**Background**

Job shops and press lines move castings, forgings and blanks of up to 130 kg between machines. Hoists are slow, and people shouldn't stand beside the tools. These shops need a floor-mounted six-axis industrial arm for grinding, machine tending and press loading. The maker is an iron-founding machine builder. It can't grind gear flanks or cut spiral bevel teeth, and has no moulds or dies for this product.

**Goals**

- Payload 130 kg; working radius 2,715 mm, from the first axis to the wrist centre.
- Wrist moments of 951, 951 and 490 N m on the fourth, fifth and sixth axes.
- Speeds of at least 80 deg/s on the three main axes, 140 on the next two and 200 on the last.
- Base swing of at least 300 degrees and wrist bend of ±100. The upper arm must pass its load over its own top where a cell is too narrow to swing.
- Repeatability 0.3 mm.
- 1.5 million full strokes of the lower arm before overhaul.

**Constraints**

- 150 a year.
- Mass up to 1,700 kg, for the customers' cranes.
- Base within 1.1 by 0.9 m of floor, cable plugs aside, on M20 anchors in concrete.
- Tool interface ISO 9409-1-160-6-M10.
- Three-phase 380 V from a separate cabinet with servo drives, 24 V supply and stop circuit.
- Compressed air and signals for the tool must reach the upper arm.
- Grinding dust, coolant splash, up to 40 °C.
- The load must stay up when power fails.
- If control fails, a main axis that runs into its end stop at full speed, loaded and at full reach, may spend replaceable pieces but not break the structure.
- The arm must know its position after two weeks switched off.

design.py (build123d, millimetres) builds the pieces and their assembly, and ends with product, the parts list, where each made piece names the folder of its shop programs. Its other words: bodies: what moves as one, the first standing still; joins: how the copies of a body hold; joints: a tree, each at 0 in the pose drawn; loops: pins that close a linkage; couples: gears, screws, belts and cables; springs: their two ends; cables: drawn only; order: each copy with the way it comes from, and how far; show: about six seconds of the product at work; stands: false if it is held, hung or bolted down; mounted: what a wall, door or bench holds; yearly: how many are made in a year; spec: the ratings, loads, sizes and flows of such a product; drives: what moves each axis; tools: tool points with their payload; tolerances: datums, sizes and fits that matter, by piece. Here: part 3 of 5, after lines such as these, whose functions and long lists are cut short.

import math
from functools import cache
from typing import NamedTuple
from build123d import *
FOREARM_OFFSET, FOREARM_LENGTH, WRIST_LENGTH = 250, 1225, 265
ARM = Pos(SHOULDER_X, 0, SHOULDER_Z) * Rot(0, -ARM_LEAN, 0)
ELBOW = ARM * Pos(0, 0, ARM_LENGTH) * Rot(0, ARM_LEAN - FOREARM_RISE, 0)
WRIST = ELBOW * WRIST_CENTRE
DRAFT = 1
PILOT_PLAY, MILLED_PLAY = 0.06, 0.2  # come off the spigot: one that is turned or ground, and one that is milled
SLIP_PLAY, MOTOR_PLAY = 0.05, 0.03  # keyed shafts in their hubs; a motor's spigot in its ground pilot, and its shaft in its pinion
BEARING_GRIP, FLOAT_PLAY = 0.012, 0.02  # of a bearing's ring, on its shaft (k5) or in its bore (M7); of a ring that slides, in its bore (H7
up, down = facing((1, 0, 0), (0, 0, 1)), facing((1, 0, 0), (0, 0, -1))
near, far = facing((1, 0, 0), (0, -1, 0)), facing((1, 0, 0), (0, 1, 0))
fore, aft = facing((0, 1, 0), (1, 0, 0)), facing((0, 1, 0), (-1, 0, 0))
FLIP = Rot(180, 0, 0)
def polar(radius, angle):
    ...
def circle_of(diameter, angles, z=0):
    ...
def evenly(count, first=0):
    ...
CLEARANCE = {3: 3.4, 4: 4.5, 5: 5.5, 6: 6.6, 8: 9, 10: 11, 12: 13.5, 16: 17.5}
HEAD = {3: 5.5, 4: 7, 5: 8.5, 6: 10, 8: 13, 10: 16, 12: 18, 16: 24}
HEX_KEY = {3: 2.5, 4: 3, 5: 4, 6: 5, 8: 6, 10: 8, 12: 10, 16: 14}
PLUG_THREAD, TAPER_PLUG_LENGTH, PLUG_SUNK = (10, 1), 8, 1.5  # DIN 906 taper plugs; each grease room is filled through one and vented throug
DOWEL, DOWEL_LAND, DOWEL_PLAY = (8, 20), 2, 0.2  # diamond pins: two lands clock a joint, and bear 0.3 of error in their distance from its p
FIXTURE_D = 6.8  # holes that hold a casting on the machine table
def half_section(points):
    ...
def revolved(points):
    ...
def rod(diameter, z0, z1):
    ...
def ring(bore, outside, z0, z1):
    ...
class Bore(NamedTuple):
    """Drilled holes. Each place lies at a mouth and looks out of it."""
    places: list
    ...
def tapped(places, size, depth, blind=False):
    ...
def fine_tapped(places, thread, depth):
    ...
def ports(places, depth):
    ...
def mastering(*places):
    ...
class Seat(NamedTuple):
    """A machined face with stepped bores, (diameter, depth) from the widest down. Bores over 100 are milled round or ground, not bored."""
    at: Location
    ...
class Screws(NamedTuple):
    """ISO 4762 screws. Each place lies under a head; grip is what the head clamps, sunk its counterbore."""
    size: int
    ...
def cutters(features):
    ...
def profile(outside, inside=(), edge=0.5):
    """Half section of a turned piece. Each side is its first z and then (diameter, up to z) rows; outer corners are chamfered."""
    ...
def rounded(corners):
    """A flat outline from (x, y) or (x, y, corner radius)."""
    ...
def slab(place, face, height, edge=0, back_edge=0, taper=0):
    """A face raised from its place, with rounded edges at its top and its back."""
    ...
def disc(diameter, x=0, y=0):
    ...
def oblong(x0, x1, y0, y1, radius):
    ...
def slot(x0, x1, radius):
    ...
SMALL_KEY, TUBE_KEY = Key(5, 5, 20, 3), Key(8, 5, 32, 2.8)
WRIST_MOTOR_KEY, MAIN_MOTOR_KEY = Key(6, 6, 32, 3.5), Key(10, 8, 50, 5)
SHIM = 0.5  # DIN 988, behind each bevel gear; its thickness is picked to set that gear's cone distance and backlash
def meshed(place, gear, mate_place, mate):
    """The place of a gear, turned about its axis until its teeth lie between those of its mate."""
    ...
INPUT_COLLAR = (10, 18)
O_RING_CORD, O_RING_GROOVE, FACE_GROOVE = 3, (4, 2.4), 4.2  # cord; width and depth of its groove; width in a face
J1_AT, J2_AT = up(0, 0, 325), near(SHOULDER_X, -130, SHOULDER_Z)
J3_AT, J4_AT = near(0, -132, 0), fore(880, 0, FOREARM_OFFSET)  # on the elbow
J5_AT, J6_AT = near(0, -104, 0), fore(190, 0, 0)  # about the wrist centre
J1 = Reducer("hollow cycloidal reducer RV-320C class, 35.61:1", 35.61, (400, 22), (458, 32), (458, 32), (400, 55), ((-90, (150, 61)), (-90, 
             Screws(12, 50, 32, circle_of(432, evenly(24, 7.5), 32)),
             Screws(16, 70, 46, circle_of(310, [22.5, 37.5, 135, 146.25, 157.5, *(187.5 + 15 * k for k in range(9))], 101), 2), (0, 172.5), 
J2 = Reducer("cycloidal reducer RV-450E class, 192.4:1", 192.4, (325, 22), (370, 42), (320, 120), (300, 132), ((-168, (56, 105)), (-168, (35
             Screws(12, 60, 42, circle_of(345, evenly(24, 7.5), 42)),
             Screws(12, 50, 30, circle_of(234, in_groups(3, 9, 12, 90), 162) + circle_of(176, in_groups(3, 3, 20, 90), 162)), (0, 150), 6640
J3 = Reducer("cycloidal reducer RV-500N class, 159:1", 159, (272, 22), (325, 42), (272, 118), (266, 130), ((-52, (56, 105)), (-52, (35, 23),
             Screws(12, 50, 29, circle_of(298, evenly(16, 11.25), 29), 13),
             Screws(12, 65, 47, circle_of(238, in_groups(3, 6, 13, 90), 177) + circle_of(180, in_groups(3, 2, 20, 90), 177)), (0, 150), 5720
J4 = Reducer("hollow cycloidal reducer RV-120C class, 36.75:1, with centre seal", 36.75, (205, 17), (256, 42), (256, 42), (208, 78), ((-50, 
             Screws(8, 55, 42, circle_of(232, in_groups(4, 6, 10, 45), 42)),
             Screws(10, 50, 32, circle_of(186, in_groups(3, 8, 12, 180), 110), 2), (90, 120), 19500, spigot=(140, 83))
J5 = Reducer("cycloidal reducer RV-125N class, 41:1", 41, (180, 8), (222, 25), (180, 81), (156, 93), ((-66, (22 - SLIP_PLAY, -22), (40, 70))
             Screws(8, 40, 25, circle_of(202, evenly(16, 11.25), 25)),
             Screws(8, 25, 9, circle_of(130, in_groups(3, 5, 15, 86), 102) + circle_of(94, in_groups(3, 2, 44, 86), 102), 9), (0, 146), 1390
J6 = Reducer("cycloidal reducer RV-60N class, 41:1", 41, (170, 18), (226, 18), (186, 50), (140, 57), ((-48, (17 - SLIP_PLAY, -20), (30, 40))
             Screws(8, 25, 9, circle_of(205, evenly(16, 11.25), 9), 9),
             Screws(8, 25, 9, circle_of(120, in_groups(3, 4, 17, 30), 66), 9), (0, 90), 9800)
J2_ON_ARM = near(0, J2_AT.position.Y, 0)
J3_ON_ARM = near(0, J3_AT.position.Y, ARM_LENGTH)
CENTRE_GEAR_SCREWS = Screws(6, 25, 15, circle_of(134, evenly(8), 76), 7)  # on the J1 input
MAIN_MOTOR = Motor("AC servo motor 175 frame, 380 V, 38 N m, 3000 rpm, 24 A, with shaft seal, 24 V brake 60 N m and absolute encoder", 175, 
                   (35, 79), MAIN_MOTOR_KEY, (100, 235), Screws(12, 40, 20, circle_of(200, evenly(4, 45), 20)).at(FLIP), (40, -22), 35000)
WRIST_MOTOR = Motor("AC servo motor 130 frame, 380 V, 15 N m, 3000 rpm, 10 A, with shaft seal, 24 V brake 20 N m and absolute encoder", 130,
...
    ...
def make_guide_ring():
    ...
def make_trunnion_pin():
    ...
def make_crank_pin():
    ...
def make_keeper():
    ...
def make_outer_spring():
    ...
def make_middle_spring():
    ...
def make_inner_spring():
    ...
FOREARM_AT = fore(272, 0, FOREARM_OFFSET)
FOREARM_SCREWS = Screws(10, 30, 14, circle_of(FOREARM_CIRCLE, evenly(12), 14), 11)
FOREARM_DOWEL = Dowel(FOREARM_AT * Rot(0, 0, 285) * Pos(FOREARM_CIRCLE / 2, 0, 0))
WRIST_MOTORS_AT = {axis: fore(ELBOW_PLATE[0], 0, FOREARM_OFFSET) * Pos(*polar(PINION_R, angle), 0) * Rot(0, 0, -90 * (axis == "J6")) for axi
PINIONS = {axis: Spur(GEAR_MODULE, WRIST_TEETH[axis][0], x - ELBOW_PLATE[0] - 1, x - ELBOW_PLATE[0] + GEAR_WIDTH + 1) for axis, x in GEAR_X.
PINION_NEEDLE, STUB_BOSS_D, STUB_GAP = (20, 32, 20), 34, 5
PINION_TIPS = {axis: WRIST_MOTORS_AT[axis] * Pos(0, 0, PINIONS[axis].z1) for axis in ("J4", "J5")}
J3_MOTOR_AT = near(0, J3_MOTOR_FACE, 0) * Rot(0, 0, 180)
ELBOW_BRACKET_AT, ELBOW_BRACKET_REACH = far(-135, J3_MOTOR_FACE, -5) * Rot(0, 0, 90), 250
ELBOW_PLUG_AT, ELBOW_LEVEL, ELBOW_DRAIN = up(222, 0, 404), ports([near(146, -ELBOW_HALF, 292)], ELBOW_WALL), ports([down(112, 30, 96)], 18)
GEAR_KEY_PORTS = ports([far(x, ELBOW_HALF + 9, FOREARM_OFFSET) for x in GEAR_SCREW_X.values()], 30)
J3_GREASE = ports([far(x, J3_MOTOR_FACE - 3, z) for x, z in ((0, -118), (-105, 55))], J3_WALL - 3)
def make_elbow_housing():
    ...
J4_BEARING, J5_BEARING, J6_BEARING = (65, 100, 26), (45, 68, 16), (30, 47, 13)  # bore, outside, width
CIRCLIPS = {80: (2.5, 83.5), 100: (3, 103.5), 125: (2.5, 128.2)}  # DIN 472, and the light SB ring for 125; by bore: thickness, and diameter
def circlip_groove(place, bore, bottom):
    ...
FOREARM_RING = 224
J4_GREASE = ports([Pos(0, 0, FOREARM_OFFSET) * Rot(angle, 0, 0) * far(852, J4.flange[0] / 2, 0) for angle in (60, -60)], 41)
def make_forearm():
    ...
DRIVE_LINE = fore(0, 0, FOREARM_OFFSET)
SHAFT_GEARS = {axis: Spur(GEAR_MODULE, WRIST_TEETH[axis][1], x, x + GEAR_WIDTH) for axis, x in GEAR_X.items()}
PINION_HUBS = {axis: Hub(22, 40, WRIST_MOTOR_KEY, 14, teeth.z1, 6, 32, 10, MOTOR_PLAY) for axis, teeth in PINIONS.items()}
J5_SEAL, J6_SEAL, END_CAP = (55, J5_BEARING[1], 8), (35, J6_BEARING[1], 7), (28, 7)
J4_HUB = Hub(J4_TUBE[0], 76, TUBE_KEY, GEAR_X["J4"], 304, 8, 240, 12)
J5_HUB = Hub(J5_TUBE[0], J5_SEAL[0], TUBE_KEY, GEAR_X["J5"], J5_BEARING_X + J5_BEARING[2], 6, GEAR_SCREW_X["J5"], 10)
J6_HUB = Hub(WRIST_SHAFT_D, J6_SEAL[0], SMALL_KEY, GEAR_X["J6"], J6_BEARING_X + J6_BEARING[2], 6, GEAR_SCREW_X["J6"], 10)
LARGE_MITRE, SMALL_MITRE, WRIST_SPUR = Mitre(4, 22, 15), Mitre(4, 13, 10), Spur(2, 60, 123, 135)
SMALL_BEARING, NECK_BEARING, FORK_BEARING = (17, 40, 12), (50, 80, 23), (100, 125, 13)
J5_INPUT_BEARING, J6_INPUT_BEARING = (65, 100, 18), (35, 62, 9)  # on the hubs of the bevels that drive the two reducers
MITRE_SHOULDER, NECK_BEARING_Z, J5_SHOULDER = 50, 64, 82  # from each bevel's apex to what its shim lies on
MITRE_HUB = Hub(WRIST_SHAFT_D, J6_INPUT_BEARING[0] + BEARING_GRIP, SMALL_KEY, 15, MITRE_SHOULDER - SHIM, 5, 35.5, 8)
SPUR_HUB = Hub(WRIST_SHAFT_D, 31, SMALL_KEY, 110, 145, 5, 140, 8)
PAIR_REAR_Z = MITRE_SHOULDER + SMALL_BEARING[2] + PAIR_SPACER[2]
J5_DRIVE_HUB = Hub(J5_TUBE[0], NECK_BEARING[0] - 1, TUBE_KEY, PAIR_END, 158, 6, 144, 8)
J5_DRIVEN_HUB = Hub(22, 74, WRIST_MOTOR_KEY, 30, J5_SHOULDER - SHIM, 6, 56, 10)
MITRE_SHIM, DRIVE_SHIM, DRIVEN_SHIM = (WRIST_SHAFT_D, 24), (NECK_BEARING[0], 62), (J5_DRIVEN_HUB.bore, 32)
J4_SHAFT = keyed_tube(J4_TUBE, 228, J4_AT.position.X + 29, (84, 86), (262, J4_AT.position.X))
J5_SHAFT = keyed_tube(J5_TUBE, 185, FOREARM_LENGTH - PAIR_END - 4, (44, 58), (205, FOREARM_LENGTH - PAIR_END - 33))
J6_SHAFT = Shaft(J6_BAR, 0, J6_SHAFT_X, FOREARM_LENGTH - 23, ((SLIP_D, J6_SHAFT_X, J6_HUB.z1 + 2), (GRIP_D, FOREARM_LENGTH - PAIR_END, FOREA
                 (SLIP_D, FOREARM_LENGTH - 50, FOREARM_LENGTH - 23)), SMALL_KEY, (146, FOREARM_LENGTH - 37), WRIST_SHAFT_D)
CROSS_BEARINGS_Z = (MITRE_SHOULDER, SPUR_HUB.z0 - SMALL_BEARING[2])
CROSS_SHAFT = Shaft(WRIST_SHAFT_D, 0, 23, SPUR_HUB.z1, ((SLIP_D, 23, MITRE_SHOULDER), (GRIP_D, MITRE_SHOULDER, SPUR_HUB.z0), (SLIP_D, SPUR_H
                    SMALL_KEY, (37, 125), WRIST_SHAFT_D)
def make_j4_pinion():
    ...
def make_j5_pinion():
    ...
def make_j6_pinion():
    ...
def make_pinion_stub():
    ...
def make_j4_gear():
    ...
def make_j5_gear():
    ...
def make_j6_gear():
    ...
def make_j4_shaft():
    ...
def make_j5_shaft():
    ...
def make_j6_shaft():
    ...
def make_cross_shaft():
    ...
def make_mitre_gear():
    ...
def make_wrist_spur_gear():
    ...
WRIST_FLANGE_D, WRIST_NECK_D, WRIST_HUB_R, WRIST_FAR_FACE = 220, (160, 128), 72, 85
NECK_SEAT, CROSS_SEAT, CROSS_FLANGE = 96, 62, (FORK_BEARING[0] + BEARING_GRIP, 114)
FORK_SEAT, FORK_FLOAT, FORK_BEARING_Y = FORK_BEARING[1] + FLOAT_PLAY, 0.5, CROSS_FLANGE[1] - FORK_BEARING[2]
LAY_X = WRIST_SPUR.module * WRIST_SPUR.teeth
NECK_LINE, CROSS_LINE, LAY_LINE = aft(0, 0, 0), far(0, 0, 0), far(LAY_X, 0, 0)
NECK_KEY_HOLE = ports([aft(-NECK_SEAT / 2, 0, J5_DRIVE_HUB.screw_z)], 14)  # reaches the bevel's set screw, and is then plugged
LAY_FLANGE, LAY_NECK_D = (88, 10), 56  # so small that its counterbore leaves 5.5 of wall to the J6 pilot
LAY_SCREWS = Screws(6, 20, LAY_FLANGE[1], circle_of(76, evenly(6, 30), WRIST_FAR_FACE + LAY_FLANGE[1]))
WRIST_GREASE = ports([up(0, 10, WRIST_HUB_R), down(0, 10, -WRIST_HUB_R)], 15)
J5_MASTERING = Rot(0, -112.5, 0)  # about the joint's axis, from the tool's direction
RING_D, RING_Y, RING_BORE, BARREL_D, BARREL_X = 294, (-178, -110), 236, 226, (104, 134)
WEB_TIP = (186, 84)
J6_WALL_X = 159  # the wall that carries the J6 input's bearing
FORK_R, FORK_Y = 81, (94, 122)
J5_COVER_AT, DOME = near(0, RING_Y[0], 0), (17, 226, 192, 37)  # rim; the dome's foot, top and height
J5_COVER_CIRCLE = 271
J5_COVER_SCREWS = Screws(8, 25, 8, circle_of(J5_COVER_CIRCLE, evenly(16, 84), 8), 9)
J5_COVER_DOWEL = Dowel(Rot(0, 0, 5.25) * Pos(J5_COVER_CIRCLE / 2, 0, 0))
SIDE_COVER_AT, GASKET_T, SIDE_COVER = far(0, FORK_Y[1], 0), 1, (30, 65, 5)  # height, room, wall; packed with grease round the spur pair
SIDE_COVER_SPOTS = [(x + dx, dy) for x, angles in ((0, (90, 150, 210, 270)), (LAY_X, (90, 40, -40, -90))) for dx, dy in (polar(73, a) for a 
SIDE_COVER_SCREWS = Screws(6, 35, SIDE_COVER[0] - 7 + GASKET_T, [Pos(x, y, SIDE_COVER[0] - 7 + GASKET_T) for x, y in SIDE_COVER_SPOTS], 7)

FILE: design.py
TILT_SEATS = {"ring": Seat(J5_COVER_AT, ((RING_BORE + 4, 8),), through=True),
              "J6": Seat(J6_AT, ((J6.pilot[0], 20), (J6_INPUT_BEARING[1] - BEARING_GRIP, J6_AT.position.X - J6_WALL_X)), through=True),
              "fork": Seat(SIDE_COVER_AT, ((FORK_SEAT, FORK_Y[1] - FORK_BEARING_Y + FORK_FLOAT), (116, FORK_Y[1] - FORK_Y[0])), through=True),
              "clip": circlip_groove(SIDE_COVER_AT, FORK_BEARING[1], FORK_Y[1] - CROSS_FLANGE[1] - FORK_FLOAT),
              "lay": Seat(far(LAY_X, FORK_Y[1], 0), ((LAY_FLANGE[0] + 1, FORK_Y[1] - WRIST_FAR_FACE), (CROSS_SEAT, FORK_Y[1] - 52)), through=True, faced=False)}
TILT_FIXTURES = Bore([J5_COVER_AT * place for place in circle_of(J5_COVER_CIRCLE, (84, 151.5, 219, 286.5))], FIXTURE_D, RING_Y[1] - RING_Y[0])
TILT_GREASE = ports([Rot(angle, 0, 0) * far(150, BARREL_D / 2, 0) for angle in (60, -60)], 40)
J6_GREASE_WAYS = Bore([J6_AT * place for place in circle_of(110, (90, 270), -20)], 10, J6_AT.position.X - 20 - J6_WALL_X)
TILT_PIN_HOLES = [J5_COVER_DOWEL.at(J5_COVER_AT).tight(), J6.dowels[0].at(J6_AT).slip(), mastering(J5_MASTERING * fore(RING_D / 2, -130, 0), up(178, 0, BARREL_D / 2))]
TILT_HOLES = [TILT_FIXTURES, J5_COVER_SCREWS.at(J5_COVER_AT).threads(), J6.case_screws.at(J6_AT).threads(), LAY_SCREWS.at(LAY_LINE).threads(), SIDE_COVER_SCREWS.at(SIDE_COVER_AT).threads()]
J5_COVER_SPIGOT = (RING_BORE + 4 - MILLED_PLAY, 5)
J5_COVER_SEATS = {"carrier": Seat(down(0, 0, 12), ((J5.carrier[0], 7),), faced=False)}
J5_COVER_HOLES = [*J5_COVER_SCREWS.holes(), *J5.output_screws.at(J5_COVER_AT.inverse() * J5_AT).holes()]
J5_COVER_PIN_HOLES = [J5_COVER_DOWEL.slip(), J5.output_dowel_hole(J5_COVER_AT.inverse() * J5_AT)]
TOOL_FLANGE_D, TOOL_RIM, TOOL_PILOT, TOOL_CIRCLE = 200, 13, (100, 8), 160  # ISO 9409-1-160-6-M10
TOOL_FACE = WRIST_LENGTH - J6_AT.position.X
TOOL_BACK = J6.body[1] + 2
TOOL_FLANGE = profile((TOOL_BACK, (176, TOOL_FACE - TOOL_RIM), (TOOL_FLANGE_D, TOOL_FACE)), (TOOL_BACK, (J6.carrier[0], J6.carrier[1]), (0, TOOL_FACE - TOOL_PILOT[1]), (TOOL_PILOT[0], TOOL_FACE)), 1)
TOOL_HOLES = [*J6.output_screws.holes(), tapped(circle_of(TOOL_CIRCLE, evenly(6, 30), TOOL_FACE), 10, TOOL_FACE - TOOL_BACK),
              Bore(circle_of(TOOL_CIRCLE, [0], TOOL_FACE), 10, TOOL_FACE - TOOL_BACK, reamed=True)]
TOOL_PIN_HOLES = [J6.output_dowel_hole(Location()), mastering(far(0, TOOL_FLANGE_D / 2, TOOL_FACE - TOOL_RIM / 2))]


def stadium(radius):
    """Round both spur gears, and cut short at the J6 seat."""
    outline, end = slot(0, LAY_X, radius), J6_AT.position.X - 1
    if LAY_X + radius < end:
        return outline
    outline = (outline & oblong(-200, end, -200, 200, 1)).face()
    return outline.fillet_2d(10, outline.vertices().group_by(Axis.X)[-1])


@cache
def tilt_room():
    with BuildPart() as room:
        with BuildSketch():
            add(rounded([(LAY_X - 6, 0), (J6_WALL_X, 0), (J6_WALL_X, 78, 3), (146, 78, 10), (LAY_X - 6, 42, 5)]))
        revolve(axis=Axis.X)
        add(slab(far(LAY_X, 52, 0), disc(98), 60), mode=Mode.SUBTRACT)
        add(slab(far(LAY_X, -8, 0), disc(CROSS_SEAT + 3), 60, back_edge=6))
    return room.part


@cache
def tilt_casting():
    ring_r, front = RING_D / 2, J6_AT.position.X
    touch = polar(ring_r, math.degrees(math.atan2(WEB_TIP[1], WEB_TIP[0]) + math.acos(ring_r / math.hypot(*WEB_TIP))))
    web = rounded([(0, 0), (touch[0], -touch[1]), (WEB_TIP[0], -WEB_TIP[1], 6), (*WEB_TIP, 6), touch])
    with BuildPart() as housing:
        # the web flows from the ring into the barrel
        add(slab(far(0, RING_Y[0] + 6, 0), web, 112))
        add(J5_COVER_AT * FLIP * Solid.revolve(Rot(90, 0, 0) * rounded([(ring_r - 2, 0), (ring_r + 12, 42, 60), (204, 68), (240, 72), (240, 0)]), 360, Axis.Z), mode=Mode.SUBTRACT)
        add(slab(far(0, RING_Y[1], 0), oblong(-200, LAY_X + 2, -200, 200, 1), 100), mode=Mode.SUBTRACT)
        add([slab(J5_COVER_AT * FLIP, disc(RING_D), RING_Y[1] - RING_Y[0], 5),
             Solid.revolve(rounded([(BARREL_X[0], 0), (front, 0), (front, BARREL_D / 2), (BARREL_X[1], BARREL_D / 2, 10), (BARREL_X[0], 55, 10)]), 360, Axis.X),
             slab(far(LAY_X, -18, 0), disc(81), 90, back_edge=12), slab(far(LAY_X, 66, 0), disc(112), 30, back_edge=6),
             slab(far(0, FORK_Y[0], 0), stadium(FORK_R), FORK_Y[1] - FORK_Y[0], back_edge=3),
             slab(far(0, 55, 0), rounded([(LAY_X, -FORK_R + 4), (front - 4, -55, 10), (front - 4, 55, 10), (LAY_X, FORK_R - 4)]), 40)])
        add([tilt_room().solid(), J5_COVER_AT * rod(RING_BORE, 0, RING_Y[0] - RING_Y[1])], mode=Mode.SUBTRACT)
    return housing.part


def make_tilt_housing():
    return machined(tilt_casting(), TILT_SEATS, [*TILT_HOLES, TILT_GREASE, J6_GREASE_WAYS, *TILT_PIN_HOLES])


@cache
def j5_cover_casting():
    rim, foot, top, height = DOME
    spigot, depth = J5_COVER_SPIGOT[0] / 2, -J5_COVER_SPIGOT[1]
    with BuildPart() as cover:
        with BuildSketch(Plane.XZ):
            add(rounded([(0, 12), (94, 12, 3), (98, depth), (spigot, depth), (spigot, 0), (RING_D / 2, 0), (RING_D / 2 - 0.4, rim, 3), (foot / 2, rim, 5), (top / 2 + 4, height, 14), (0, height)]))
        revolve(axis=Axis.Z)
    return cover.part


def make_j5_cover():
    return machined(j5_cover_casting(), J5_COVER_SEATS, [*J5_COVER_HOLES, *J5_COVER_PIN_HOLES])


@cache
def side_cover_casting():
    height, room, wall = SIDE_COVER
    with BuildPart() as cover:
        add(slab(Pos(0, 0, GASKET_T), stadium(FORK_R + 1), height, 2, taper=DRAFT))
        add(slab(Pos(0, 0, GASKET_T), stadium(room), height - wall, 2, taper=DRAFT), mode=Mode.SUBTRACT)
    return cover.part


SIDE_COVER_SEATS = {"rim": Seat(down(0, 0, GASKET_T))}
SIDE_COVER_HOLES = SIDE_COVER_SCREWS.holes()


def make_side_cover():
    with BuildPart() as cover:
        add(side_cover_casting())
        add(cutters(SIDE_COVER_HOLES), mode=Mode.SUBTRACT)
    return cover.part


def make_side_gasket():
    with BuildPart() as gasket:
        with BuildSketch():
            add(stadium(FORK_R))
            add(stadium(SIDE_COVER[1]), mode=Mode.SUBTRACT)
            with Locations(*SIDE_COVER_SPOTS):
                Circle(CLEARANCE[6] / 2, mode=Mode.SUBTRACT)
        extrude(amount=GASKET_T)
    return gasket.part


def make_tool_flange():
    return turned(TOOL_FLANGE, *TOOL_HOLES, *TOOL_PIN_HOLES)


# ---------------------------------------------------------------- connector plate, board and brackets
class Inlet(NamedTuple):
    """A heavy-duty connector's bulkhead housing, with its inserts."""
    name: str
    at: Location
    flange: tuple
    wall: tuple  # width, length, height
    cut_out: tuple
    screws: Screws
    grams: int


def corners(x, y, z):
    return [Pos(i * x, k * y, z) for i, k in QUARTERS]


POWER_INLET = Inlet("heavy-duty connector Han 48B modular, coded, bulkhead housing, 690 V: 9 contacts of 70 A, 9 of 40 A, 12 of 16 A and earth", Pos(125, 0, PANEL[2]),
                    (90, 165), (84, 132, 41), (82, 120), Screws(6, 16, 6, corners(35, 74, 6)), 1100)
SIGNAL_INLET = Inlet("heavy-duty connector Han 16B with 72 DD insert, bulkhead housing, 250 V: 72 contacts of 10 A", Pos(-125, 0, PANEL[2]),
                     (43, 113), (40, 90, 29), (35, 86), Screws(4, 10, 5, corners(16, 51.5, 5)), 330)
AIR_HOSE, FITTING_THREAD, AIR_INLET_AT = 8, (16, 1.5), Pos(-14, 66, PANEL[2])
# The board stands outside the plate, under a cover of its own, so that the cell is changed with nothing live laid open.
BOARD, BOARD_HOLES, SPACER = (120, 80, 1.6), [(x, y) for x in (-55, 55) for y in (-35, 35)], 10
BOARD_OUTLETS, OUTLET_TOP = [(15 * (k - 2.5), -22) for k in range(6)], BOARD[2] + 7  # JST XH, one an encoder
CELL_AT, CELL_PEGS, CELL_PEG_D = (-26, 22), [(2.75, 6), (49.23, -6)], 2.64  # Keystone 2460 holder, from its plus pin
BATTERY_COVER_AT, BATTERY_COVER, BATTERY_WALL, BATTERY_EAR = Pos(-14, -10, PANEL[2]), (134, 116, 44), 2.5, (13, 20, 5)
BATTERY_SCREWS = Screws(4, 10, BATTERY_EAR[2], circle_of(BATTERY_COVER[0] + BATTERY_EAR[0], evenly(2), BATTERY_EAR[2]))
BOARD_AT = BATTERY_COVER_AT * Pos(0, 12, SPACER)
BOARD_SCREWS = Screws(3, 16, BOARD[2] + SPACER, [Pos(x, y, BOARD[2]) for x, y in BOARD_HOLES])
GLAND_AT, GLAND_BORE, GLAND_BACK = BATTERY_COVER_AT * Pos(0, -42, 0), 9, -8
PANEL_TAPS = [*(screws.at(place).threads(PANEL[2]) for screws, place in ((POWER_INLET.screws, POWER_INLET.at), (SIGNAL_INLET.screws, SIGNAL_INLET.at),
                                                                         (BATTERY_SCREWS, BATTERY_COVER_AT), (BOARD_SCREWS, BOARD_AT))),
              fine_tapped([AIR_INLET_AT, GLAND_AT], FITTING_THREAD, PANEL[2])]


def panel_outline():
    with BuildSketch() as outline:
        RectangleRounded(*PANEL[:2], 10)
        for inlet in (POWER_INLET, SIGNAL_INLET):
            with Locations((inlet.at.position.X, 0)):
                RectangleRounded(*inlet.cut_out, 3, mode=Mode.SUBTRACT)
        with Locations(*(PANEL_AT.inverse() * place * Pos(0, 0, -PANEL[2]) for place in PANEL_SCREWS.places)):
            Circle(CLEARANCE[6] / 2, mode=Mode.SUBTRACT)
    return outline.sketch.face()


def make_connector_plate():
    with BuildPart() as plate:
        extrude(panel_outline(), PANEL[2])
        add(cutters(PANEL_TAPS), mode=Mode.SUBTRACT)
    return plate.part


def make_plate_gasket():
    with BuildPart() as gasket:
        with BuildSketch():
            RectangleRounded(*PANEL[:2], 10)
            RectangleRounded(*PANEL_WINDOW, 15, mode=Mode.SUBTRACT)
            with Locations(*(PANEL_AT.inverse() * place * Pos(0, 0, -PANEL[2]) for place in PANEL_SCREWS.places)):
                Circle(CLEARANCE[6] / 2, mode=Mode.SUBTRACT)
        extrude(amount=PLATE_GASKET_T)
    return gasket.part


def make_backup_board():
    with BuildPart() as board:
        with BuildSketch():
            RectangleRounded(*BOARD[:2], 3)
            with Locations(*BOARD_HOLES):
                Circle(1.6, mode=Mode.SUBTRACT)
            with Locations(CELL_AT), Locations(*CELL_PEGS):
                Circle(CELL_PEG_D / 2, mode=Mode.SUBTRACT)
        extrude(amount=BOARD[2])
    return board.part


def make_battery_cover():
    (length, width, height), (ear, ear_width, ear_height) = BATTERY_COVER, BATTERY_EAR
    with BuildPart() as cover:
        with BuildSketch():
            RectangleRounded(length, width, 6)
        extrude(amount=height)
        fillet(cover.edges().group_by(Axis.Z)[-1], 4)
        with BuildSketch():
            RectangleRounded(length + 2 * ear, ear_width, 5)
        extrude(amount=ear_height)
        with BuildSketch():
            RectangleRounded(length - 2 * BATTERY_WALL, width - 2 * BATTERY_WALL, 6 - BATTERY_WALL)
        extrude(amount=height - BATTERY_WALL, mode=Mode.SUBTRACT)
        add([rod(200, 0, PLATE_GASKET_T), *BATTERY_SCREWS.clear().cutters()], mode=Mode.SUBTRACT)  # room for the gasket, and the holes
    return cover.part


def make_battery_gasket():
    (length, width, _), (ear, ear_width, _) = BATTERY_COVER, BATTERY_EAR
    with BuildPart() as gasket:
        with BuildSketch():
            RectangleRounded(length, width, 6)
            RectangleRounded(length + 2 * ear, ear_width, 5)
            RectangleRounded(length - 10, width - 10, 3, mode=Mode.SUBTRACT)
        extrude(amount=PLATE_GASKET_T)
        add(BATTERY_SCREWS.clear().cutters(), mode=Mode.SUBTRACT)
    return gasket.part


BRACKET_BEND_R = 5
USER_AIR_AT, USER_SIGNAL_AT = fore(BRACKET_T, 0, 160), fore(BRACKET_T, 0, 110)  # on the elbow bracket: where the user's tool takes its air and its signals


def bracket_taps(reach, *fittings):
    return [CLAMP_SCREWS.at(aft(0, 0, reach)).threads(BRACKET_T), *(fine_tapped([place], FITTING_THREAD, BRACKET_T) for place in fittings)]


def bracket(reach, *fittings):
    """A foot along x and a leg along z, with an eye for the harness and threads for its clamp."""
    height = reach + BRACKET_WIDTH / 2
    with BuildPart() as part:
        with BuildSketch(Plane.XZ):
            add(rounded([(0, 0, BRACKET_BEND_R + BRACKET_T), (BRACKET_FOOT, 0), (BRACKET_FOOT, BRACKET_T), (BRACKET_T, BRACKET_T, BRACKET_BEND_R), (BRACKET_T, height), (0, height)]))
        extrude(amount=BRACKET_WIDTH / 2, both=True)
        fillet([*part.edges().filter_by(Axis.X).group_by(Axis.Z)[-1], *part.edges().filter_by(Axis.Z).group_by(Axis.X)[-1]], 8)
        add([fore(0, 0, reach) * rod(BRACKET_EYE, 0, BRACKET_T), *cutters([BRACKET_SCREWS.clear(), *bracket_taps(reach, *fittings)])], mode=Mode.SUBTRACT)
    return part.part


def make_base_bracket():
    return bracket(BASE_BRACKET_REACH)


def make_turret_bracket():
    return bracket(TURRET_BRACKET_REACH)


def make_elbow_bracket():
    return bracket(ELBOW_BRACKET_REACH, USER_AIR_AT, USER_SIGNAL_AT)


# ---------------------------------------------------------------- bought parts
def hexagon(across, z0, z1):
    return slab(Pos(0, 0, z0), rounded([polar(across / math.sqrt(3), a) for a in evenly(6)]), z1 - z0)


@cache
def make_screw(size, length):
    head, lead = HEAD[size] / 2, min(0.6, 0.12 * size)
    body = revolved([(0, -length), (size / 2 - lead, -length), (size / 2, lead - length), (size / 2, 0), (head, 0), (head, 0.9 * size), (head - 0.09 * size, size), (0, size)])
    return body.cut(hexagon(HEX_KEY[size], 0.45 * size, size)).solid()


@cache
def make_set_screw(size, length):
    return revolved([(0, -length), (size / 2 - 0.6, -length), (size / 2, 0.6 - length), (size / 2, 0), (0, 0)]).cut(hexagon(size / 2, -3, 0)).solid()


@cache
def make_inner_ring(bore, outside, width):
    return ring(bore, bore + 0.32 * (outside - bore), 0, width)


@cache
def make_outer_ring(bore, outside, width):
    seal, rim = (bore + 0.32 * (outside - bore)) / 2 + 0.05, (outside - 0.25 * (outside - bore)) / 2
    return revolved([(seal, 0.3), (rim, 0.3), (rim, 0), (outside / 2, 0), (outside / 2, width), (rim, width), (rim, width - 0.3), (seal, width - 0.3)])


def make_floating_rings(bore, outside, width):
    row = lambda play: Solid.make_torus((bore + outside) / 4, 0.15 * (outside - bore) + play, Plane((0, 0, width / 2)))
    return make_inner_ring(bore, outside, width).cut(row(0.05)).solid(), make_outer_ring(bore, outside, width).fuse(row(0)).solid()


@cache
def make_lip_seal(bore, outside, width):
    lip, rim = bore / 2 - 0.2, outside / 2 + 0.1
    return revolved([(lip, 0), (rim, 0), (rim, width), (rim - 1.6, width), (rim - 1.6, 2), (lip + 1.2, 2), (lip, 1)])


def make_end_cap():
    rim, width = END_CAP[0] / 2 + 0.1, END_CAP[1]
    return revolved([(0, 0), (rim, 0), (rim, width), (rim - 1.6, width), (rim - 1.6, 2), (0, 2)])


def make_o_ring(bore, cord=O_RING_CORD):
    return Solid.make_torus((bore + cord) / 2, cord / 2)


def make_circlip(bore):
    thickness, groove = CIRCLIPS[bore]
    return ring(bore - 9, groove, -thickness, 0).cut(Solid.make_box(bore, 16, thickness, Plane((0, -8, -thickness)))).solid()


def make_shim(bore, outside):
    return ring(bore + 0.1, outside, -SHIM, 0)


def make_harness_clamp(lining):
    half = CLAMP[0] / 2
    with BuildPart() as clamp:
        extrude(oblong(-half, half, -half, half, 10), CLAMP[1])
        add([rod(lining[1], 0, CLAMP[1]), *CLAMP_SCREWS.clear().cutters()], mode=Mode.SUBTRACT)
    return clamp.part


SLEEVE_BUSH = (64, 82)  # bore and rim of the liners at the cable sleeve's ends


def make_sleeve_bush():
    (bore, rim), seat = (d / 2 for d in SLEEVE_BUSH), SLEEVE_BORE / 2 + 0.04
    section = rounded([(bore, -16, 2), (seat - 1, -16), (seat, -14), (seat, 0), (rim, 0), (rim, 4, 1), (bore, 4, 5)])
    return Rot(90, 0, 0) * Solid.revolve(section, 360, Axis.Y)


INLET_BACK, FITTING_BACK = -14, -17  # how far contacts and fittings reach behind their seats


def make_inlet(inlet):
    centred = lambda size, less, radius: oblong(less - size[0] / 2, size[0] / 2 - less, less - size[1] / 2, size[1] / 2 - less, radius)
    with BuildPart() as socket:
        add([slab(Location(), centred(inlet.flange, 0, 4), inlet.screws.grip), slab(Location(), centred(inlet.wall, 0, 4), inlet.wall[2], 2), slab(FLIP, centred(inlet.cut_out, 1, 2), -INLET_BACK)])
        add([slab(Pos(0, 0, 14), centred(inlet.wall, 3.5, 2), inlet.wall[2]), *inlet.screws.clear().cutters()], mode=Mode.SUBTRACT)
    return socket.part


def make_fitting(nose, bore, back=FITTING_BACK, floor=4):
    with BuildPart() as fitting:
        add([rod(FITTING_THREAD[0], back, 0), hexagon(19, 0, 5), rod(nose, 5, 15)])
        add(rod(bore, floor, 15), mode=Mode.SUBTRACT)
    return fitting.part


VENT_SHANK = 6


@cache
def make_vent_filter():
    with BuildPart() as vent:
        add([rod(PLUG_THREAD[0], -VENT_SHANK, 0), hexagon(13, 0, 4), rod(9, 4, 8)])
    return vent.part


def make_plug(socket):
    thread = socket[0]
    return turned(profile((2, (thread + 4, 16), (thread + 1, PLUG_LENGTH)), (2, (thread, SOCKET_LENGTH), (0, PLUG_LENGTH))))


def reducer_case(unit):
    (pilot, length), (width, depth) = unit.pilot, O_RING_GROOVE
    seat, groove = pilot - PILOT_PLAY, -min(length / 2, 8)
    behind = [(pilot - 10, -length)] if unit.tail else []
    ahead = [unit.body] if unit.body != unit.flange else []
    start = -(unit.tail or length)
    outside = (start, *behind, (seat, groove - width / 2), (seat - 2 * depth, groove + width / 2), (seat, 0), unit.flange, *ahead)
    return turned(profile(outside, (start, (unit.journal + 10, start + 6), (unit.journal, unit.body[1]))), *unit.case_screws.holes(), unit.dowels[0].tight())


def reducer_ring_place(unit):
    return Pos(0, 0, -min(unit.pilot[1] / 2, 8))


def reducer_carrier(unit):
    start, (input_d, input_end) = -(unit.tail or unit.pilot[1]), unit.input[0][-1]
    ahead = [(unit.spigot[0] - PILOT_PLAY, unit.spigot[1])] if unit.spigot else []
    end = (unit.spigot or unit.carrier)[1]
    beyond = [(input_d - 20 if unit.spigot else 0, end)] if input_end < end else []
    outside = (start + 1, (unit.journal + 8, start + 5.8), (unit.journal - 0.1, unit.body[1] + 0.2), (unit.carrier[0] - PILOT_PLAY, unit.carrier[1]), *ahead)
    collar = [(input_d + 0.1, INPUT_COLLAR[0] - 0.2), (input_d + 7, INPUT_COLLAR[1] + 0.2)]
    return turned(profile(outside, (start + 1, *collar, (input_d + 0.1, min(input_end + 0.2, end)), *beyond)), unit.output_screws.threads(), unit.dowels[1].tight())


def input_key_place(unit, key):
    start, (shaft, end) = unit.input[0][:2]
    return key.place(round(shaft), (start + end) / 2)


def reducer_input(unit, key=None, shaft_key=None):
    with BuildPart() as part:
        revolve(half_section(profile(*unit.input)), Axis.Z)
        add(ring(unit.input[0][-1][0] - 2, unit.input[0][-1][0] + 6, *INPUT_COLLAR))
        if key:
            start, (bore, end) = unit.input[1][:2]
            add(key.way(bore, start, end), mode=Mode.SUBTRACT)
        if shaft_key:
            add(input_key_place(unit, shaft_key) * shaft_key.solid(), mode=Mode.SUBTRACT)
        if unit is J1:
            add(CENTRE_GEAR_SCREWS.threads().cutters(), mode=Mode.SUBTRACT)
    return part.part


def motor_rooms(motor):
    """Where the rotor's drum and the brake lie, as z from and to."""
    drum = (-36 - motor.rotor[1], -36)
    return drum, (12 - motor.length, drum[0] - 12)


def motor_stator(motor):
    half, notch, flange = motor.frame / 2, motor.notch, motor.screws.grip
    drum, brake = motor_rooms(motor)
    corner = [(half, notch - 3), (half - 3, notch), (notch, notch, 3), (notch, half - 3), (notch - 3, half)]
    body = rounded([(x * a, y * b, *r) for x, y in QUARTERS for a, b, *r in corner[::x * y]])
    with BuildPart() as stator:
        add([slab(FLIP, oblong(-half, half, -half, half, 10), flange), slab(FLIP, body, motor.length), rod(motor.spigot - MOTOR_PLAY, 0, MOTOR_SPIGOT_LENGTH)])
        add([rod(motor.shaft[0] + 5.1, MOTOR_SPIGOT_LENGTH, -motor.length), rod(motor.rotor[0] + 1.5, drum[0] - 0.2, drum[1] + 0.2), rod(motor.rotor[0] + 10, *brake),
             *motor.screws.clear().cutters()], mode=Mode.SUBTRACT)
    return stator.part


def motor_rotor(motor):
    (shaft, length), drum = motor.shaft, motor_rooms(motor)[0]
    with BuildPart() as rotor:
        revolve(half_section(profile((-motor.length - 20, (12, 2 - motor.length), (shaft + 5, drum[0]), (motor.rotor[0], drum[1]), (shaft + 5, 6), (shaft - MOTOR_PLAY, length)))), Axis.Z)
        add(motor.key.place(shaft, length - 4 - motor.key.length / 2) * motor.key.solid())
    return rotor.part


def motor_brake(motor):
    return ring(motor.shaft[0] + 6, motor.rotor[0] + 10, *motor_rooms(motor)[1])


def motor_encoder(motor):
    half, back = motor.cap[0] / 2, down(0, 0, -motor.length)
    with BuildPart() as encoder:
        add([slab(back, oblong(-half, half, -half, half, 12), motor.cap[1], 5), *(socket_place(motor, s) * rod(s[0], -2, SOCKET_LENGTH) for s in (motor.power, ENCODER_SOCKET))])
        add([back * rod(12.5, 0, 24), back * ring(40, motor.cap[0] - 14, 0, motor.cap[1] - 6)], mode=Mode.SUBTRACT)
    return encoder.part


def make_buffer(pin):
    return ring(pin.d, pin.bush, 0, BUSH_LENGTH)


def make_needle_bearing(bore, outside, width):
    return ring(bore + 0.03, outside, -width, 0)


def make_trunnion_bearing_inner_ring():
    bore, outside, width = TRUNNION_BEARING
    with BuildPart() as inner:
        Sphere(TRUNNION_BALL / 2)
        add(ring(bore, outside, -width / 2, width / 2), mode=Mode.INTERSECT)
    return inner.part


def make_trunnion_bearing_outer_ring():
    with BuildPart() as outer:
        Cylinder(TRUNNION_BEARING[1] / 2, TRUNNION_RACE)
        Sphere(TRUNNION_BALL / 2 + 0.02, mode=Mode.SUBTRACT)
    return outer.part


def make_rod_bush():
    outside, start, end = ROD_BUSH
    return ring(ROD_D + 0.1, outside + 0.08, start, end)


def make_dowel(diameter, length):
    return turned(profile((0, (diameter + 0.02, length)), edge=min(diameter / 10, 1.2)))


def make_diamond_pin():
    diameter, length = DOWEL
    tip = diameter / 2 + DOWEL_LAND * math.sqrt(3) / 2
    with BuildPart() as pin:
        add(make_dowel(diameter, length))
        with BuildSketch(Plane.XY.offset(length / 2)):
            Circle(diameter)
            add(rounded([(tip / math.sqrt(3), 0), (0, tip), (-tip / math.sqrt(3), 0), (0, -tip)]), mode=Mode.SUBTRACT)
        extrude(amount=length / 2, mode=Mode.SUBTRACT)
    return pin.part


# ---------------------------------------------------------------- where the pieces sit
CENTRE_GEAR_AT = J1_AT
J1_ROTOR_AT = meshed(J1_MOTOR_AT, J1_PINION, CENTRE_GEAR_AT, J1_GEAR)
J3_SEAT, J4_SEAT, J5_SEAT, J6_SEAT = ELBOW * J3_AT, ELBOW * J4_AT, WRIST * J5_AT, WRIST * J6_AT
DRIVE = ELBOW * DRIVE_LINE
NECK, CROSS, LAY = WRIST * NECK_LINE, WRIST * CROSS_LINE, WRIST * LAY_LINE
J5_INPUT_AT = meshed(WRIST * near(0, 0, 0), LARGE_MITRE, NECK, LARGE_MITRE)
CROSS_SHAFT_AT = meshed(CROSS, SMALL_MITRE, NECK, SMALL_MITRE)
LAY_SHAFT_AT = meshed(LAY, WRIST_SPUR, CROSS_SHAFT_AT, WRIST_SPUR)
J6_INPUT_AT = meshed(WRIST * fore(LAY_X, 0, 0), SMALL_MITRE, LAY_SHAFT_AT, SMALL_MITRE)
SLEEVES, CROSS_SHAFTS = ("Cross sleeve", "Lay sleeve"), (CROSS_SHAFT_AT, LAY_SHAFT_AT)
MITRES_AT = (NECK, *CROSS_SHAFTS, J6_INPUT_AT)
MAIN_STATORS = (J1_MOTOR_AT, J2_MOTOR_AT, ELBOW * J3_MOTOR_AT)
MAIN_ROTORS = (J1_ROTOR_AT, *MAIN_STATORS[1:])
WRIST_STATORS = [ELBOW * place for place in WRIST_MOTORS_AT.values()]

WRIST_ROTORS = [meshed(place, PINIONS[axis], DRIVE, SHAFT_GEARS[axis]) for axis, place in zip(WRIST_MOTORS_AT, WRIST_STATORS)]
MOTORS_AT = [*((MAIN_MOTOR, place) for place in MAIN_STATORS), *((WRIST_MOTOR, place) for place in WRIST_STATORS)]
REDUCERS = {"J1": J1, "J2": J2, "J3": J3, "J4": J4, "J5": J5, "J6": J6}
CASES_AT = dict(zip(REDUCERS, (J1_AT, J2_AT, J3_SEAT, J4_SEAT, J5_SEAT, J6_SEAT)))
CARRIERS_AT = CASES_AT | {"J2": ARM * J2_ON_ARM, "J3": ARM * J3_ON_ARM}
DOWELS_AT = [*(seats[axis] * dowel.place for axis, unit in REDUCERS.items() for seats, dowel in zip((CASES_AT, CARRIERS_AT), unit.dowels)),
             ELBOW * FOREARM_DOWEL.place, WRIST * J5_COVER_AT * J5_COVER_DOWEL.place]
BRACKETS_AT = (BASE_BRACKET_AT, TURRET_BRACKET_AT, ELBOW * ELBOW_BRACKET_AT)
CLAMPS_AT = [*(place * aft(0, 0, reach) for place, reach in zip(BRACKETS_AT, (BASE_BRACKET_REACH, TURRET_BRACKET_REACH, ELBOW_BRACKET_REACH))), *(ARM * place for place in ARM_CLAMPS_AT)]
TRUNK_CLAMPS = 2  # the first two hold the whole bundle
AIR_UNIONS_AT, USER_SOCKET_AT = (PANEL_AT * AIR_INLET_AT, BRACKETS_AT[2] * USER_AIR_AT), BRACKETS_AT[2] * USER_SIGNAL_AT
SLEEVE_BUSHES_AT = (TURRET_FLOOR * up(0, 0, SLEEVE_FLANGE[1]), TURRET_FLOOR * down(0, 0, -SLEEVE_LENGTH))
J1_STOP_AT, ARM_STOPS_AT = STOP_BLOCK_AT * J1_PIN_AT, [ARM * place for place in BUFFER_SEATS]
CRANK_SET_SCREW_AT = ARM * CRANK_LOCK.places[0] * Pos(0, 0, CRANK_PIN_SEAT / 2 + CRANK_SET_SCREW[1] - CRANK_R)
PORTS = {"well": (Location(), WELL_GREASE), "turret": (Location(), *J1_GREASE, J2_GREASE), "elbow": (ELBOW, J3_GREASE, ELBOW_DRAIN, GEAR_KEY_PORTS), "forearm": (ELBOW, J4_GREASE),
         "neck": (NECK, NECK_KEY_HOLE), "wrist": (WRIST, WRIST_GREASE), "hand": (WRIST, TILT_GREASE)}
GREASE_PLUGS_AT = [(where, frame * place * Pos(0, 0, -PLUG_SUNK)) for where, (frame, *bores) in PORTS.items() for bore in bores for place in bore.places]
PINION_TIPS_AT = [place * Pos(0, 0, PINIONS[axis].z1) for axis, place in zip(PINION_TIPS, WRIST_ROTORS)]
MOTOR_RING_AT = Pos(0, 0, MOTOR_SPIGOT_LENGTH + MOTOR_RING_GAP / 2)
SPRINGS_AT = {name: BALANCER * PISTON_AT * Pos(0, 0, spring.seat_z) for name, spring in SPRINGS.items()}
TRUNNION_BEARINGS_AT = [BALANCER * place * Pos(0, 0, -TRUNNION_RACE / 2) for place in SHELL_BOSSES]
VENT_FILTERS_AT = [*(BALANCER * place for place in SHELL_VENTS.places), *(BALANCER * SHELL_MOUTH * place for place in SHELL_COVER_VENTS.places)]
JACK_PLUGS_AT = [BALANCER * SHELL_MOUTH * place * Pos(0, 0, -PLUG_SUNK) for place in JACK_THREADS.places]
NEEDLES_AT = [BALANCER * EYE_AT * place for place in (near(0, -EYE_WIDTH / 2, 0), far(0, EYE_WIDTH / 2, 0))]
SMALL_BEARINGS_AT = [NECK * Pos(0, 0, MITRE_SHOULDER), *(place * Pos(0, 0, z) for place in (CROSS, LAY) for z in CROSS_BEARINGS_Z), NECK * Pos(0, 0, PAIR_REAR_Z)]
M6_SET_SCREWS_AT = [*(place * hub.screw_place() for place, hub in zip(WRIST_ROTORS, PINION_HUBS.values())),
                    DRIVE * J5_HUB.screw_place(), DRIVE * J6_HUB.screw_place(), J5_INPUT_AT * J5_DRIVEN_HUB.screw_place()]
M5_SET_SCREWS_AT = [*(place * MITRE_HUB.screw_place() for place in MITRES_AT), *(place * SPUR_HUB.screw_place() for place in CROSS_SHAFTS)]


def input_place(seat, shaft):
    """On its reducer's seat, but turned with the shaft that is keyed to it."""
    return Location(Plane(seat.position, Plane(shaft).x_dir, Plane(seat).z_dir))


J5_REDUCER_INPUT_AT, J6_REDUCER_INPUT_AT = input_place(J5_SEAT, J5_INPUT_AT), input_place(J6_SEAT, J6_INPUT_AT)
SMALL_KEYS_AT = [*(DRIVE * place for place in J6_SHAFT.key_places()), *(shaft * place for shaft in CROSS_SHAFTS for place in CROSS_SHAFT.key_places()),
                 J6_REDUCER_INPUT_AT * input_key_place(J6, SMALL_KEY)]


if __name__ == "__main__":
    cup_foot, crush_cup, arm_buffer = make_cup_foot(), make_crush_cup(), rod(BUFFER_PAD[0], CUP_TOP, CUP_TOP + BUFFER_PAD[1])
    needle_bearing, trunnion_pin, sleeve_bush, air_union = make_needle_bearing(*NEEDLE), make_trunnion_pin(), make_sleeve_bush(), make_fitting(15, AIR_HOSE)
    (clamp, lining), (arm_clamp, arm_lining) = ((make_harness_clamp(sizes), ring(*sizes, 0, CLAMP[1])) for sizes in (TRUNK_LINING, ARM_LINING))
    taper_plug, dowel, stop_dowel = make_set_screw(PLUG_THREAD[0], TAPER_PLUG_LENGTH), make_diamond_pin(), make_dowel(*DOG_DOWEL)
    pinion_stub, pinion_needle, mitre_shim = make_pinion_stub(), make_needle_bearing(*PINION_NEEDLE), make_shim(*MITRE_SHIM)
    main_ring, wrist_ring = make_o_ring(*motor_ring(MAIN_MOTOR)), make_o_ring(*motor_ring(WRIST_MOTOR))
    main_stator, main_rotor, main_brake, main_encoder = (part(MAIN_MOTOR) for part in (motor_stator, motor_rotor, motor_brake, motor_encoder))
    wrist_stator, wrist_rotor, wrist_brake, wrist_encoder = (part(WRIST_MOTOR) for part in (motor_stator, motor_rotor, motor_brake, motor_encoder))
    main_plug, wrist_plug, encoder_plug, spacer = make_plug(MAIN_MOTOR.power), make_plug(WRIST_MOTOR.power), make_plug(ENCODER_SOCKET), ring(3.2, 6, -SPACER, 0)
    mitre_gear, spur_gear, cross_shaft = make_mitre_gear(), make_wrist_spur_gear(), make_cross_shaft()
    pinion_inner_ring, pinion_outer_ring = make_floating_rings(*PINION_BEARING)
    (j1_inner_ring, j1_outer_ring), (j4_inner_ring, j4_outer_ring) = make_floating_rings(*J1_BEARING), make_floating_rings(*J4_BEARING)
    trunnion_inner_ring, trunnion_outer_ring = make_trunnion_bearing_inner_ring(), make_trunnion_bearing_outer_ring()
    small_key, tube_key = SMALL_KEY.solid(), TUBE_KEY.solid()
    assembly = Compound(children=[
        Location() * make_base(),  # Base-1
        STOP_BLOCK_AT * make_stop_block(),  # Stop block-1
        *[screw for screw in STOP_BLOCK_SCREWS.copies(STOP_BLOCK_AT)],  # Stop block screw
        J1_STOP_AT * make_buffer(J1_PIN),  # Buffer-1
        J1_STOP_AT * make_j1_stop_pin(),  # J1 stop pin-1
        *[place * cup_foot for place in ARM_STOPS_AT],  # Cup foot
        *[screw for screw in CUP_FOOT_SCREW.copies(*ARM_STOPS_AT)],  # Cup foot screw with thread lock
        *[place * crush_cup for place in ARM_STOPS_AT],  # Crush cup
        *[place * arm_buffer for place in ARM_STOPS_AT],  # Arm buffer
        *[place * taper_plug for _, place in GREASE_PLUGS_AT],  # Grease plug
        *[place * Pos(0, 0, -DOWEL[1] / 2) * dowel for place in DOWELS_AT],  # Dowel
        Pos(0, 0, WELL_FLOOR[1] - WELL_SEAL[2]) * make_lip_seal(*WELL_SEAL),  # Well seal-1
        NAME_PLATE_AT * make_name_plate(),  # Name plate-1
        *[screw for screw in NAME_PLATE_SCREWS.copies(NAME_PLATE_AT)],  # Name plate screw
        PANEL_AT * Pos(0, 0, -PLATE_GASKET_T) * make_plate_gasket(),  # Plate gasket-1
        PANEL_AT * make_connector_plate(),  # Connector plate-1
        *[screw for screw in PANEL_SCREWS.copies()],  # Connector plate screw
        PANEL_AT * POWER_INLET.at * make_inlet(POWER_INLET),  # Power socket-1
        *[screw for screw in POWER_INLET.screws.copies(PANEL_AT * POWER_INLET.at)],  # Power socket screw
        PANEL_AT * SIGNAL_INLET.at * make_inlet(SIGNAL_INLET),  # Encoder socket-1
        *[screw for screw in SIGNAL_INLET.screws.copies(PANEL_AT * SIGNAL_INLET.at)],  # Encoder socket screw
        *[place * air_union for place in AIR_UNIONS_AT],  # Air union
        USER_SOCKET_AT * make_fitting(15, 12),  # Tool socket-1
        EARTH_AT * ring(*EARTH_WASHER[:2], 0, EARTH_WASHER[2]),  # Earth washer-1
        *[screw for screw in EARTH_SCREW.copies()],  # Earth screw
        PANEL_AT * BOARD_AT * make_backup_board(),  # Backup board-1
        *[PANEL_AT * BOARD_AT * Pos(x, y, 0) * spacer for x, y in BOARD_HOLES],  # Board spacer
        *[screw for screw in BOARD_SCREWS.copies(PANEL_AT * BOARD_AT)],  # Board screw
        PANEL_AT * GLAND_AT * make_fitting(17, GLAND_BORE, GLAND_BACK, GLAND_BACK),  # Cable gland-1
        PANEL_AT * BATTERY_COVER_AT * make_battery_gasket(),  # Battery gasket-1
        PANEL_AT * BATTERY_COVER_AT * make_battery_cover(),  # Battery cover-1
        *[screw for screw in BATTERY_SCREWS.copies(PANEL_AT * BATTERY_COVER_AT)],  # Battery cover screw

        J1_AT * reducer_case(J1),  # J1 reducer case-1
        J1_AT * reducer_carrier(J1),  # J1 reducer carrier-1
        CENTRE_GEAR_AT * reducer_input(J1),  # J1 reducer input-1
        J1_AT * reducer_ring_place(J1) * make_o_ring(J1.ring),  # J1 O-ring-1
        *[screw for screw in J1.case_screws.copies(J1_AT)],  # J1 case screw
        *[screw for screw in J1.output_screws.copies(J1_AT)],  # J1 output screw
        CENTRE_GEAR_AT * make_centre_gear(),  # Centre gear-1
        *[screw for screw in CENTRE_GEAR_SCREWS.copies(CENTRE_GEAR_AT)],  # Centre gear screw
        J1_AT * Pos(0, 0, SLEEVE_SEAL_Z) * make_lip_seal(*SLEEVE_SEAL),  # Sleeve seal-1
        J1_AT * Pos(0, 0, J1_BEARING_Z) * j1_inner_ring,  # J1 bearing inner ring-1
        J1_AT * Pos(0, 0, J1_BEARING_Z) * j1_outer_ring,  # J1 bearing outer ring-1
        Location() * make_turret(),  # Turret-1
        J1_AT * Pos(0, 0, J1.carrier[1] + O_RING_GROOVE[1] / 2) * make_o_ring(J1_FACE_RING + 1),  # Turret O-ring-1
        DOG_AT * make_stop_dog(),  # Stop dog-1
        *[screw for screw in DOG_SCREWS.copies(DOG_AT)],  # Stop dog screw
        *[DOG_AT * place * FLIP * stop_dowel for place in DOG_DOWELS.places],  # Stop dowel
        TURRET_FLOOR * make_cable_sleeve(),  # Cable sleeve-1
        *[screw for screw in SLEEVE_SCREWS.copies(TURRET_FLOOR)],  # Cable sleeve screw
        *[place * sleeve_bush for place in SLEEVE_BUSHES_AT],  # Sleeve bush
        CAP_AT * make_turret_cap(),  # Turret cap-1
        J1_ROTOR_AT * make_j1_pinion(),  # J1 pinion-1
        J1_ROTOR_AT * J1_PINION_HUB.screw_place() * make_set_screw(J1_PINION_HUB.screw, J1_PINION_HUB.screw_length),  # J1 pinion set screw-1
        J1_ROTOR_AT * Pos(0, 0, PINION_BEARING_Z) * pinion_inner_ring,  # J1 pinion bearing inner ring-1
        J1_ROTOR_AT * Pos(0, 0, PINION_BEARING_Z) * pinion_outer_ring,  # J1 pinion bearing outer ring-1

        *[place * main_stator for place in MAIN_STATORS],  # Main motor stator
        *[place * main_rotor for place in MAIN_ROTORS],  # Main motor rotor
        *[place * main_brake for place in MAIN_STATORS],  # Main motor brake
        *[place * main_encoder for place in MAIN_STATORS],  # Main motor encoder
        *[screw for screw in MAIN_MOTOR.screws.copies(*MAIN_STATORS)],  # Main motor screw
        *[place * MOTOR_RING_AT * main_ring for place in MAIN_STATORS],  # Main motor O-ring
        *[place * wrist_stator for place in WRIST_STATORS],  # Wrist motor stator
        *[place * wrist_rotor for place in WRIST_ROTORS],  # Wrist motor rotor
        *[place * wrist_brake for place in WRIST_STATORS],  # Wrist motor brake
        *[place * wrist_encoder for place in WRIST_STATORS],  # Wrist motor encoder
        *[screw for screw in WRIST_MOTOR.screws.copies(*WRIST_STATORS)],  # Wrist motor screw
        *[place * MOTOR_RING_AT * wrist_ring for place in WRIST_STATORS],  # Wrist motor O-ring
        *[place * socket_place(MAIN_MOTOR, MAIN_MOTOR.power) * main_plug for place in MAIN_STATORS],  # Main power plug
        *[place * socket_place(WRIST_MOTOR, WRIST_MOTOR.power) * wrist_plug for place in WRIST_STATORS],  # Wrist power plug
        *[place * socket_place(motor, ENCODER_SOCKET) * encoder_plug for motor, place in MOTORS_AT],  # Encoder plug
        BRACKETS_AT[0] * make_base_bracket(),  # Base bracket-1
        BRACKETS_AT[1] * make_turret_bracket(),  # Turret bracket-1
        BRACKETS_AT[2] * make_elbow_bracket(),  # Elbow bracket-1
        *[screw for screw in BRACKET_SCREWS.copies(*BRACKETS_AT)],  # Bracket screw with thread lock
        *[place * clamp for place in CLAMPS_AT[:TRUNK_CLAMPS]],  # Harness clamp
        *[place * lining for place in CLAMPS_AT[:TRUNK_CLAMPS]],  # Clamp lining
        *[place * arm_clamp for place in CLAMPS_AT[TRUNK_CLAMPS:]],  # Arm clamp
        *[place * arm_lining for place in CLAMPS_AT[TRUNK_CLAMPS:]],  # Arm clamp lining
        *[screw for screw in CLAMP_SCREWS.copies(*CLAMPS_AT)],  # Clamp screw with thread lock

        J2_AT * reducer_case(J2),  # J2 reducer case-1
        CARRIERS_AT["J2"] * reducer_carrier(J2),  # J2 reducer carrier-1
        input_place(J2_AT, MAIN_ROTORS[1]) * reducer_input(J2, key=MAIN_MOTOR_KEY),  # J2 reducer input-1
        J2_AT * reducer_ring_place(J2) * make_o_ring(J2.ring),  # J2 O-ring-1
        *[screw for screw in J2.case_screws.copies(J2_AT)],  # J2 case screw
        *[screw for screw in J2.output_screws.copies(ARM * J2_ON_ARM)],  # J2 output screw
        ARM * make_lower_arm(),  # Lower arm-1
        ARM * CRANK_PIN_AT * make_crank_pin(),  # Crank pin-1
        CRANK_SET_SCREW_AT * make_set_screw(*CRANK_SET_SCREW),  # Crank pin set screw-1
        ARM * CRANK_PIN_AT * KEEPER_AT * make_keeper(),  # Keeper-1
        *[screw for screw in KEEPER_SCREW.copies(ARM * CRANK_PIN_AT * KEEPER_AT)],  # Keeper screw with thread lock

        BALANCER * make_balancer_shell(),  # Balancer shell-1
        BALANCER * SHELL_MOUTH * make_balancer_cover(),  # Balancer cover-1
        *[screw for screw in SHELL_COVER_SCREWS.copies(BALANCER * SHELL_MOUTH)],  # Balancer cover screw
        *[place * make_vent_filter() for place in VENT_FILTERS_AT],  # Vent filter
        *[place * make_set_screw(*JACK_PLUG) for place in JACK_PLUGS_AT],  # Jack thread plug
        BALANCER * SHELL_MOUTH * GUIDE_AT * make_guide_tube(),  # Guide tube-1
        BALANCER * SHELL_NOSE * make_guide_ring(),  # Guide ring-1
        BALANCER * SHELL_NOSE * make_rod_bush(),  # Rod bush-1
        *[screw for screw in GUIDE_RING_SCREWS.copies(BALANCER * SHELL_NOSE)],  # Guide ring screw
        BALANCER * ROD_AT * make_balancer_rod(),  # Balancer rod-1
        BALANCER * PISTON_AT * make_piston(),  # Piston-1
        BALANCER * PISTON_AT * make_piston_bush(),  # Piston bush-1
        BALANCER * EYE_AT * make_rod_eye(),  # Rod eye-1
        BALANCER * ROD_AT * ROD_CROSS_HOLE.places[0] * FLIP * make_dowel(CROSS_PIN_D, ROD_D),  # Cross pin-1
        SPRINGS_AT["Outer spring"] * make_outer_spring(),  # Outer spring-1
        SPRINGS_AT["Middle spring"] * make_middle_spring(),  # Middle spring-1
        SPRINGS_AT["Inner spring"] * make_inner_spring(),  # Inner spring-1
        *[place * needle_bearing for place in NEEDLES_AT],  # Needle bearing
        *[place * trunnion_inner_ring for place in TRUNNION_BEARINGS_AT],  # Trunnion bearing inner ring
        *[place * trunnion_outer_ring for place in TRUNNION_BEARINGS_AT],  # Trunnion bearing outer ring
        *[place * trunnion_pin for place in TRUNNIONS],  # Trunnion pin
        *[screw for screw in TRUNNION_SCREWS.copies(*TRUNNIONS)],  # Trunnion screw

        J3_SEAT * reducer_case(J3),  # J3 reducer case-1
        CARRIERS_AT["J3"] * reducer_carrier(J3),  # J3 reducer carrier-1
        input_place(J3_SEAT, MAIN_ROTORS[2]) * reducer_input(J3, key=MAIN_MOTOR_KEY),  # J3 reducer input-1
        J3_SEAT * reducer_ring_place(J3) * make_o_ring(J3.ring),  # J3 O-ring-1
        *[screw for screw in J3.case_screws.copies(J3_SEAT)],  # J3 case screw
        *[screw for screw in J3.output_screws.copies(ARM * J3_ON_ARM)],  # J3 output screw
        ELBOW * make_elbow_housing(),  # Elbow housing-1
        ELBOW * ELBOW_PLUG_AT * make_screw(12, 25),  # Filler screw-1
        ELBOW * ELBOW_LEVEL.places[0] * Pos(0, 0, -PLUG_SUNK) * taper_plug,  # Level plug-1
        ELBOW * make_forearm(),  # Forearm-1
        *[screw for screw in FOREARM_SCREWS.copies(ELBOW * FOREARM_AT)],  # Forearm screw
        ELBOW * FOREARM_AT * Pos(0, 0, O_RING_CORD / 2 - 0.3) * make_o_ring(FOREARM_RING + 1),  # Forearm O-ring-1

        WRIST_ROTORS[0] * make_j4_pinion(),  # J4 pinion-1
        WRIST_ROTORS[1] * make_j5_pinion(),  # J5 pinion-1
        WRIST_ROTORS[2] * make_j6_pinion(),  # J6 pinion-1
        *[place * pinion_needle for place in PINION_TIPS_AT],  # Pinion needle bearing
        *[place * Pos(0, 0, 1 - PINION_NEEDLE[2]) * pinion_stub for place in PINION_TIPS_AT],  # Pinion stub
        DRIVE * make_j4_gear(),  # J4 gear-1
        DRIVE * make_j5_gear(),  # J5 gear-1
        DRIVE * make_j6_gear(),  # J6 gear-1
        DRIVE * make_j4_shaft(),  # J4 shaft-1
        DRIVE * make_j5_shaft(),  # J5 shaft-1
        DRIVE * make_j6_shaft(),  # J6 shaft-1
        *[DRIVE * place * tube_key for place in J4_SHAFT.key_places() + J5_SHAFT.key_places()],  # Tube key
        *[place * small_key for place in SMALL_KEYS_AT],  # Shaft key
        J5_REDUCER_INPUT_AT * input_key_place(J5, WRIST_MOTOR_KEY) * WRIST_MOTOR_KEY.solid(),  # Bevel key-1
        DRIVE * J4_HUB.screw_place() * make_set_screw(J4_HUB.screw, J4_HUB.screw_length),  # J4 gear set screw-1
        NECK * J5_DRIVE_HUB.screw_place() * make_set_screw(J5_DRIVE_HUB.screw, J5_DRIVE_HUB.screw_length),  # Bevel set screw-1
        *[place * make_set_screw(J5_HUB.screw, J5_HUB.screw_length) for place in M6_SET_SCREWS_AT],  # Gear set screw
        *[place * make_set_screw(MITRE_HUB.screw, MITRE_HUB.screw_length) for place in M5_SET_SCREWS_AT],  # Small set screw
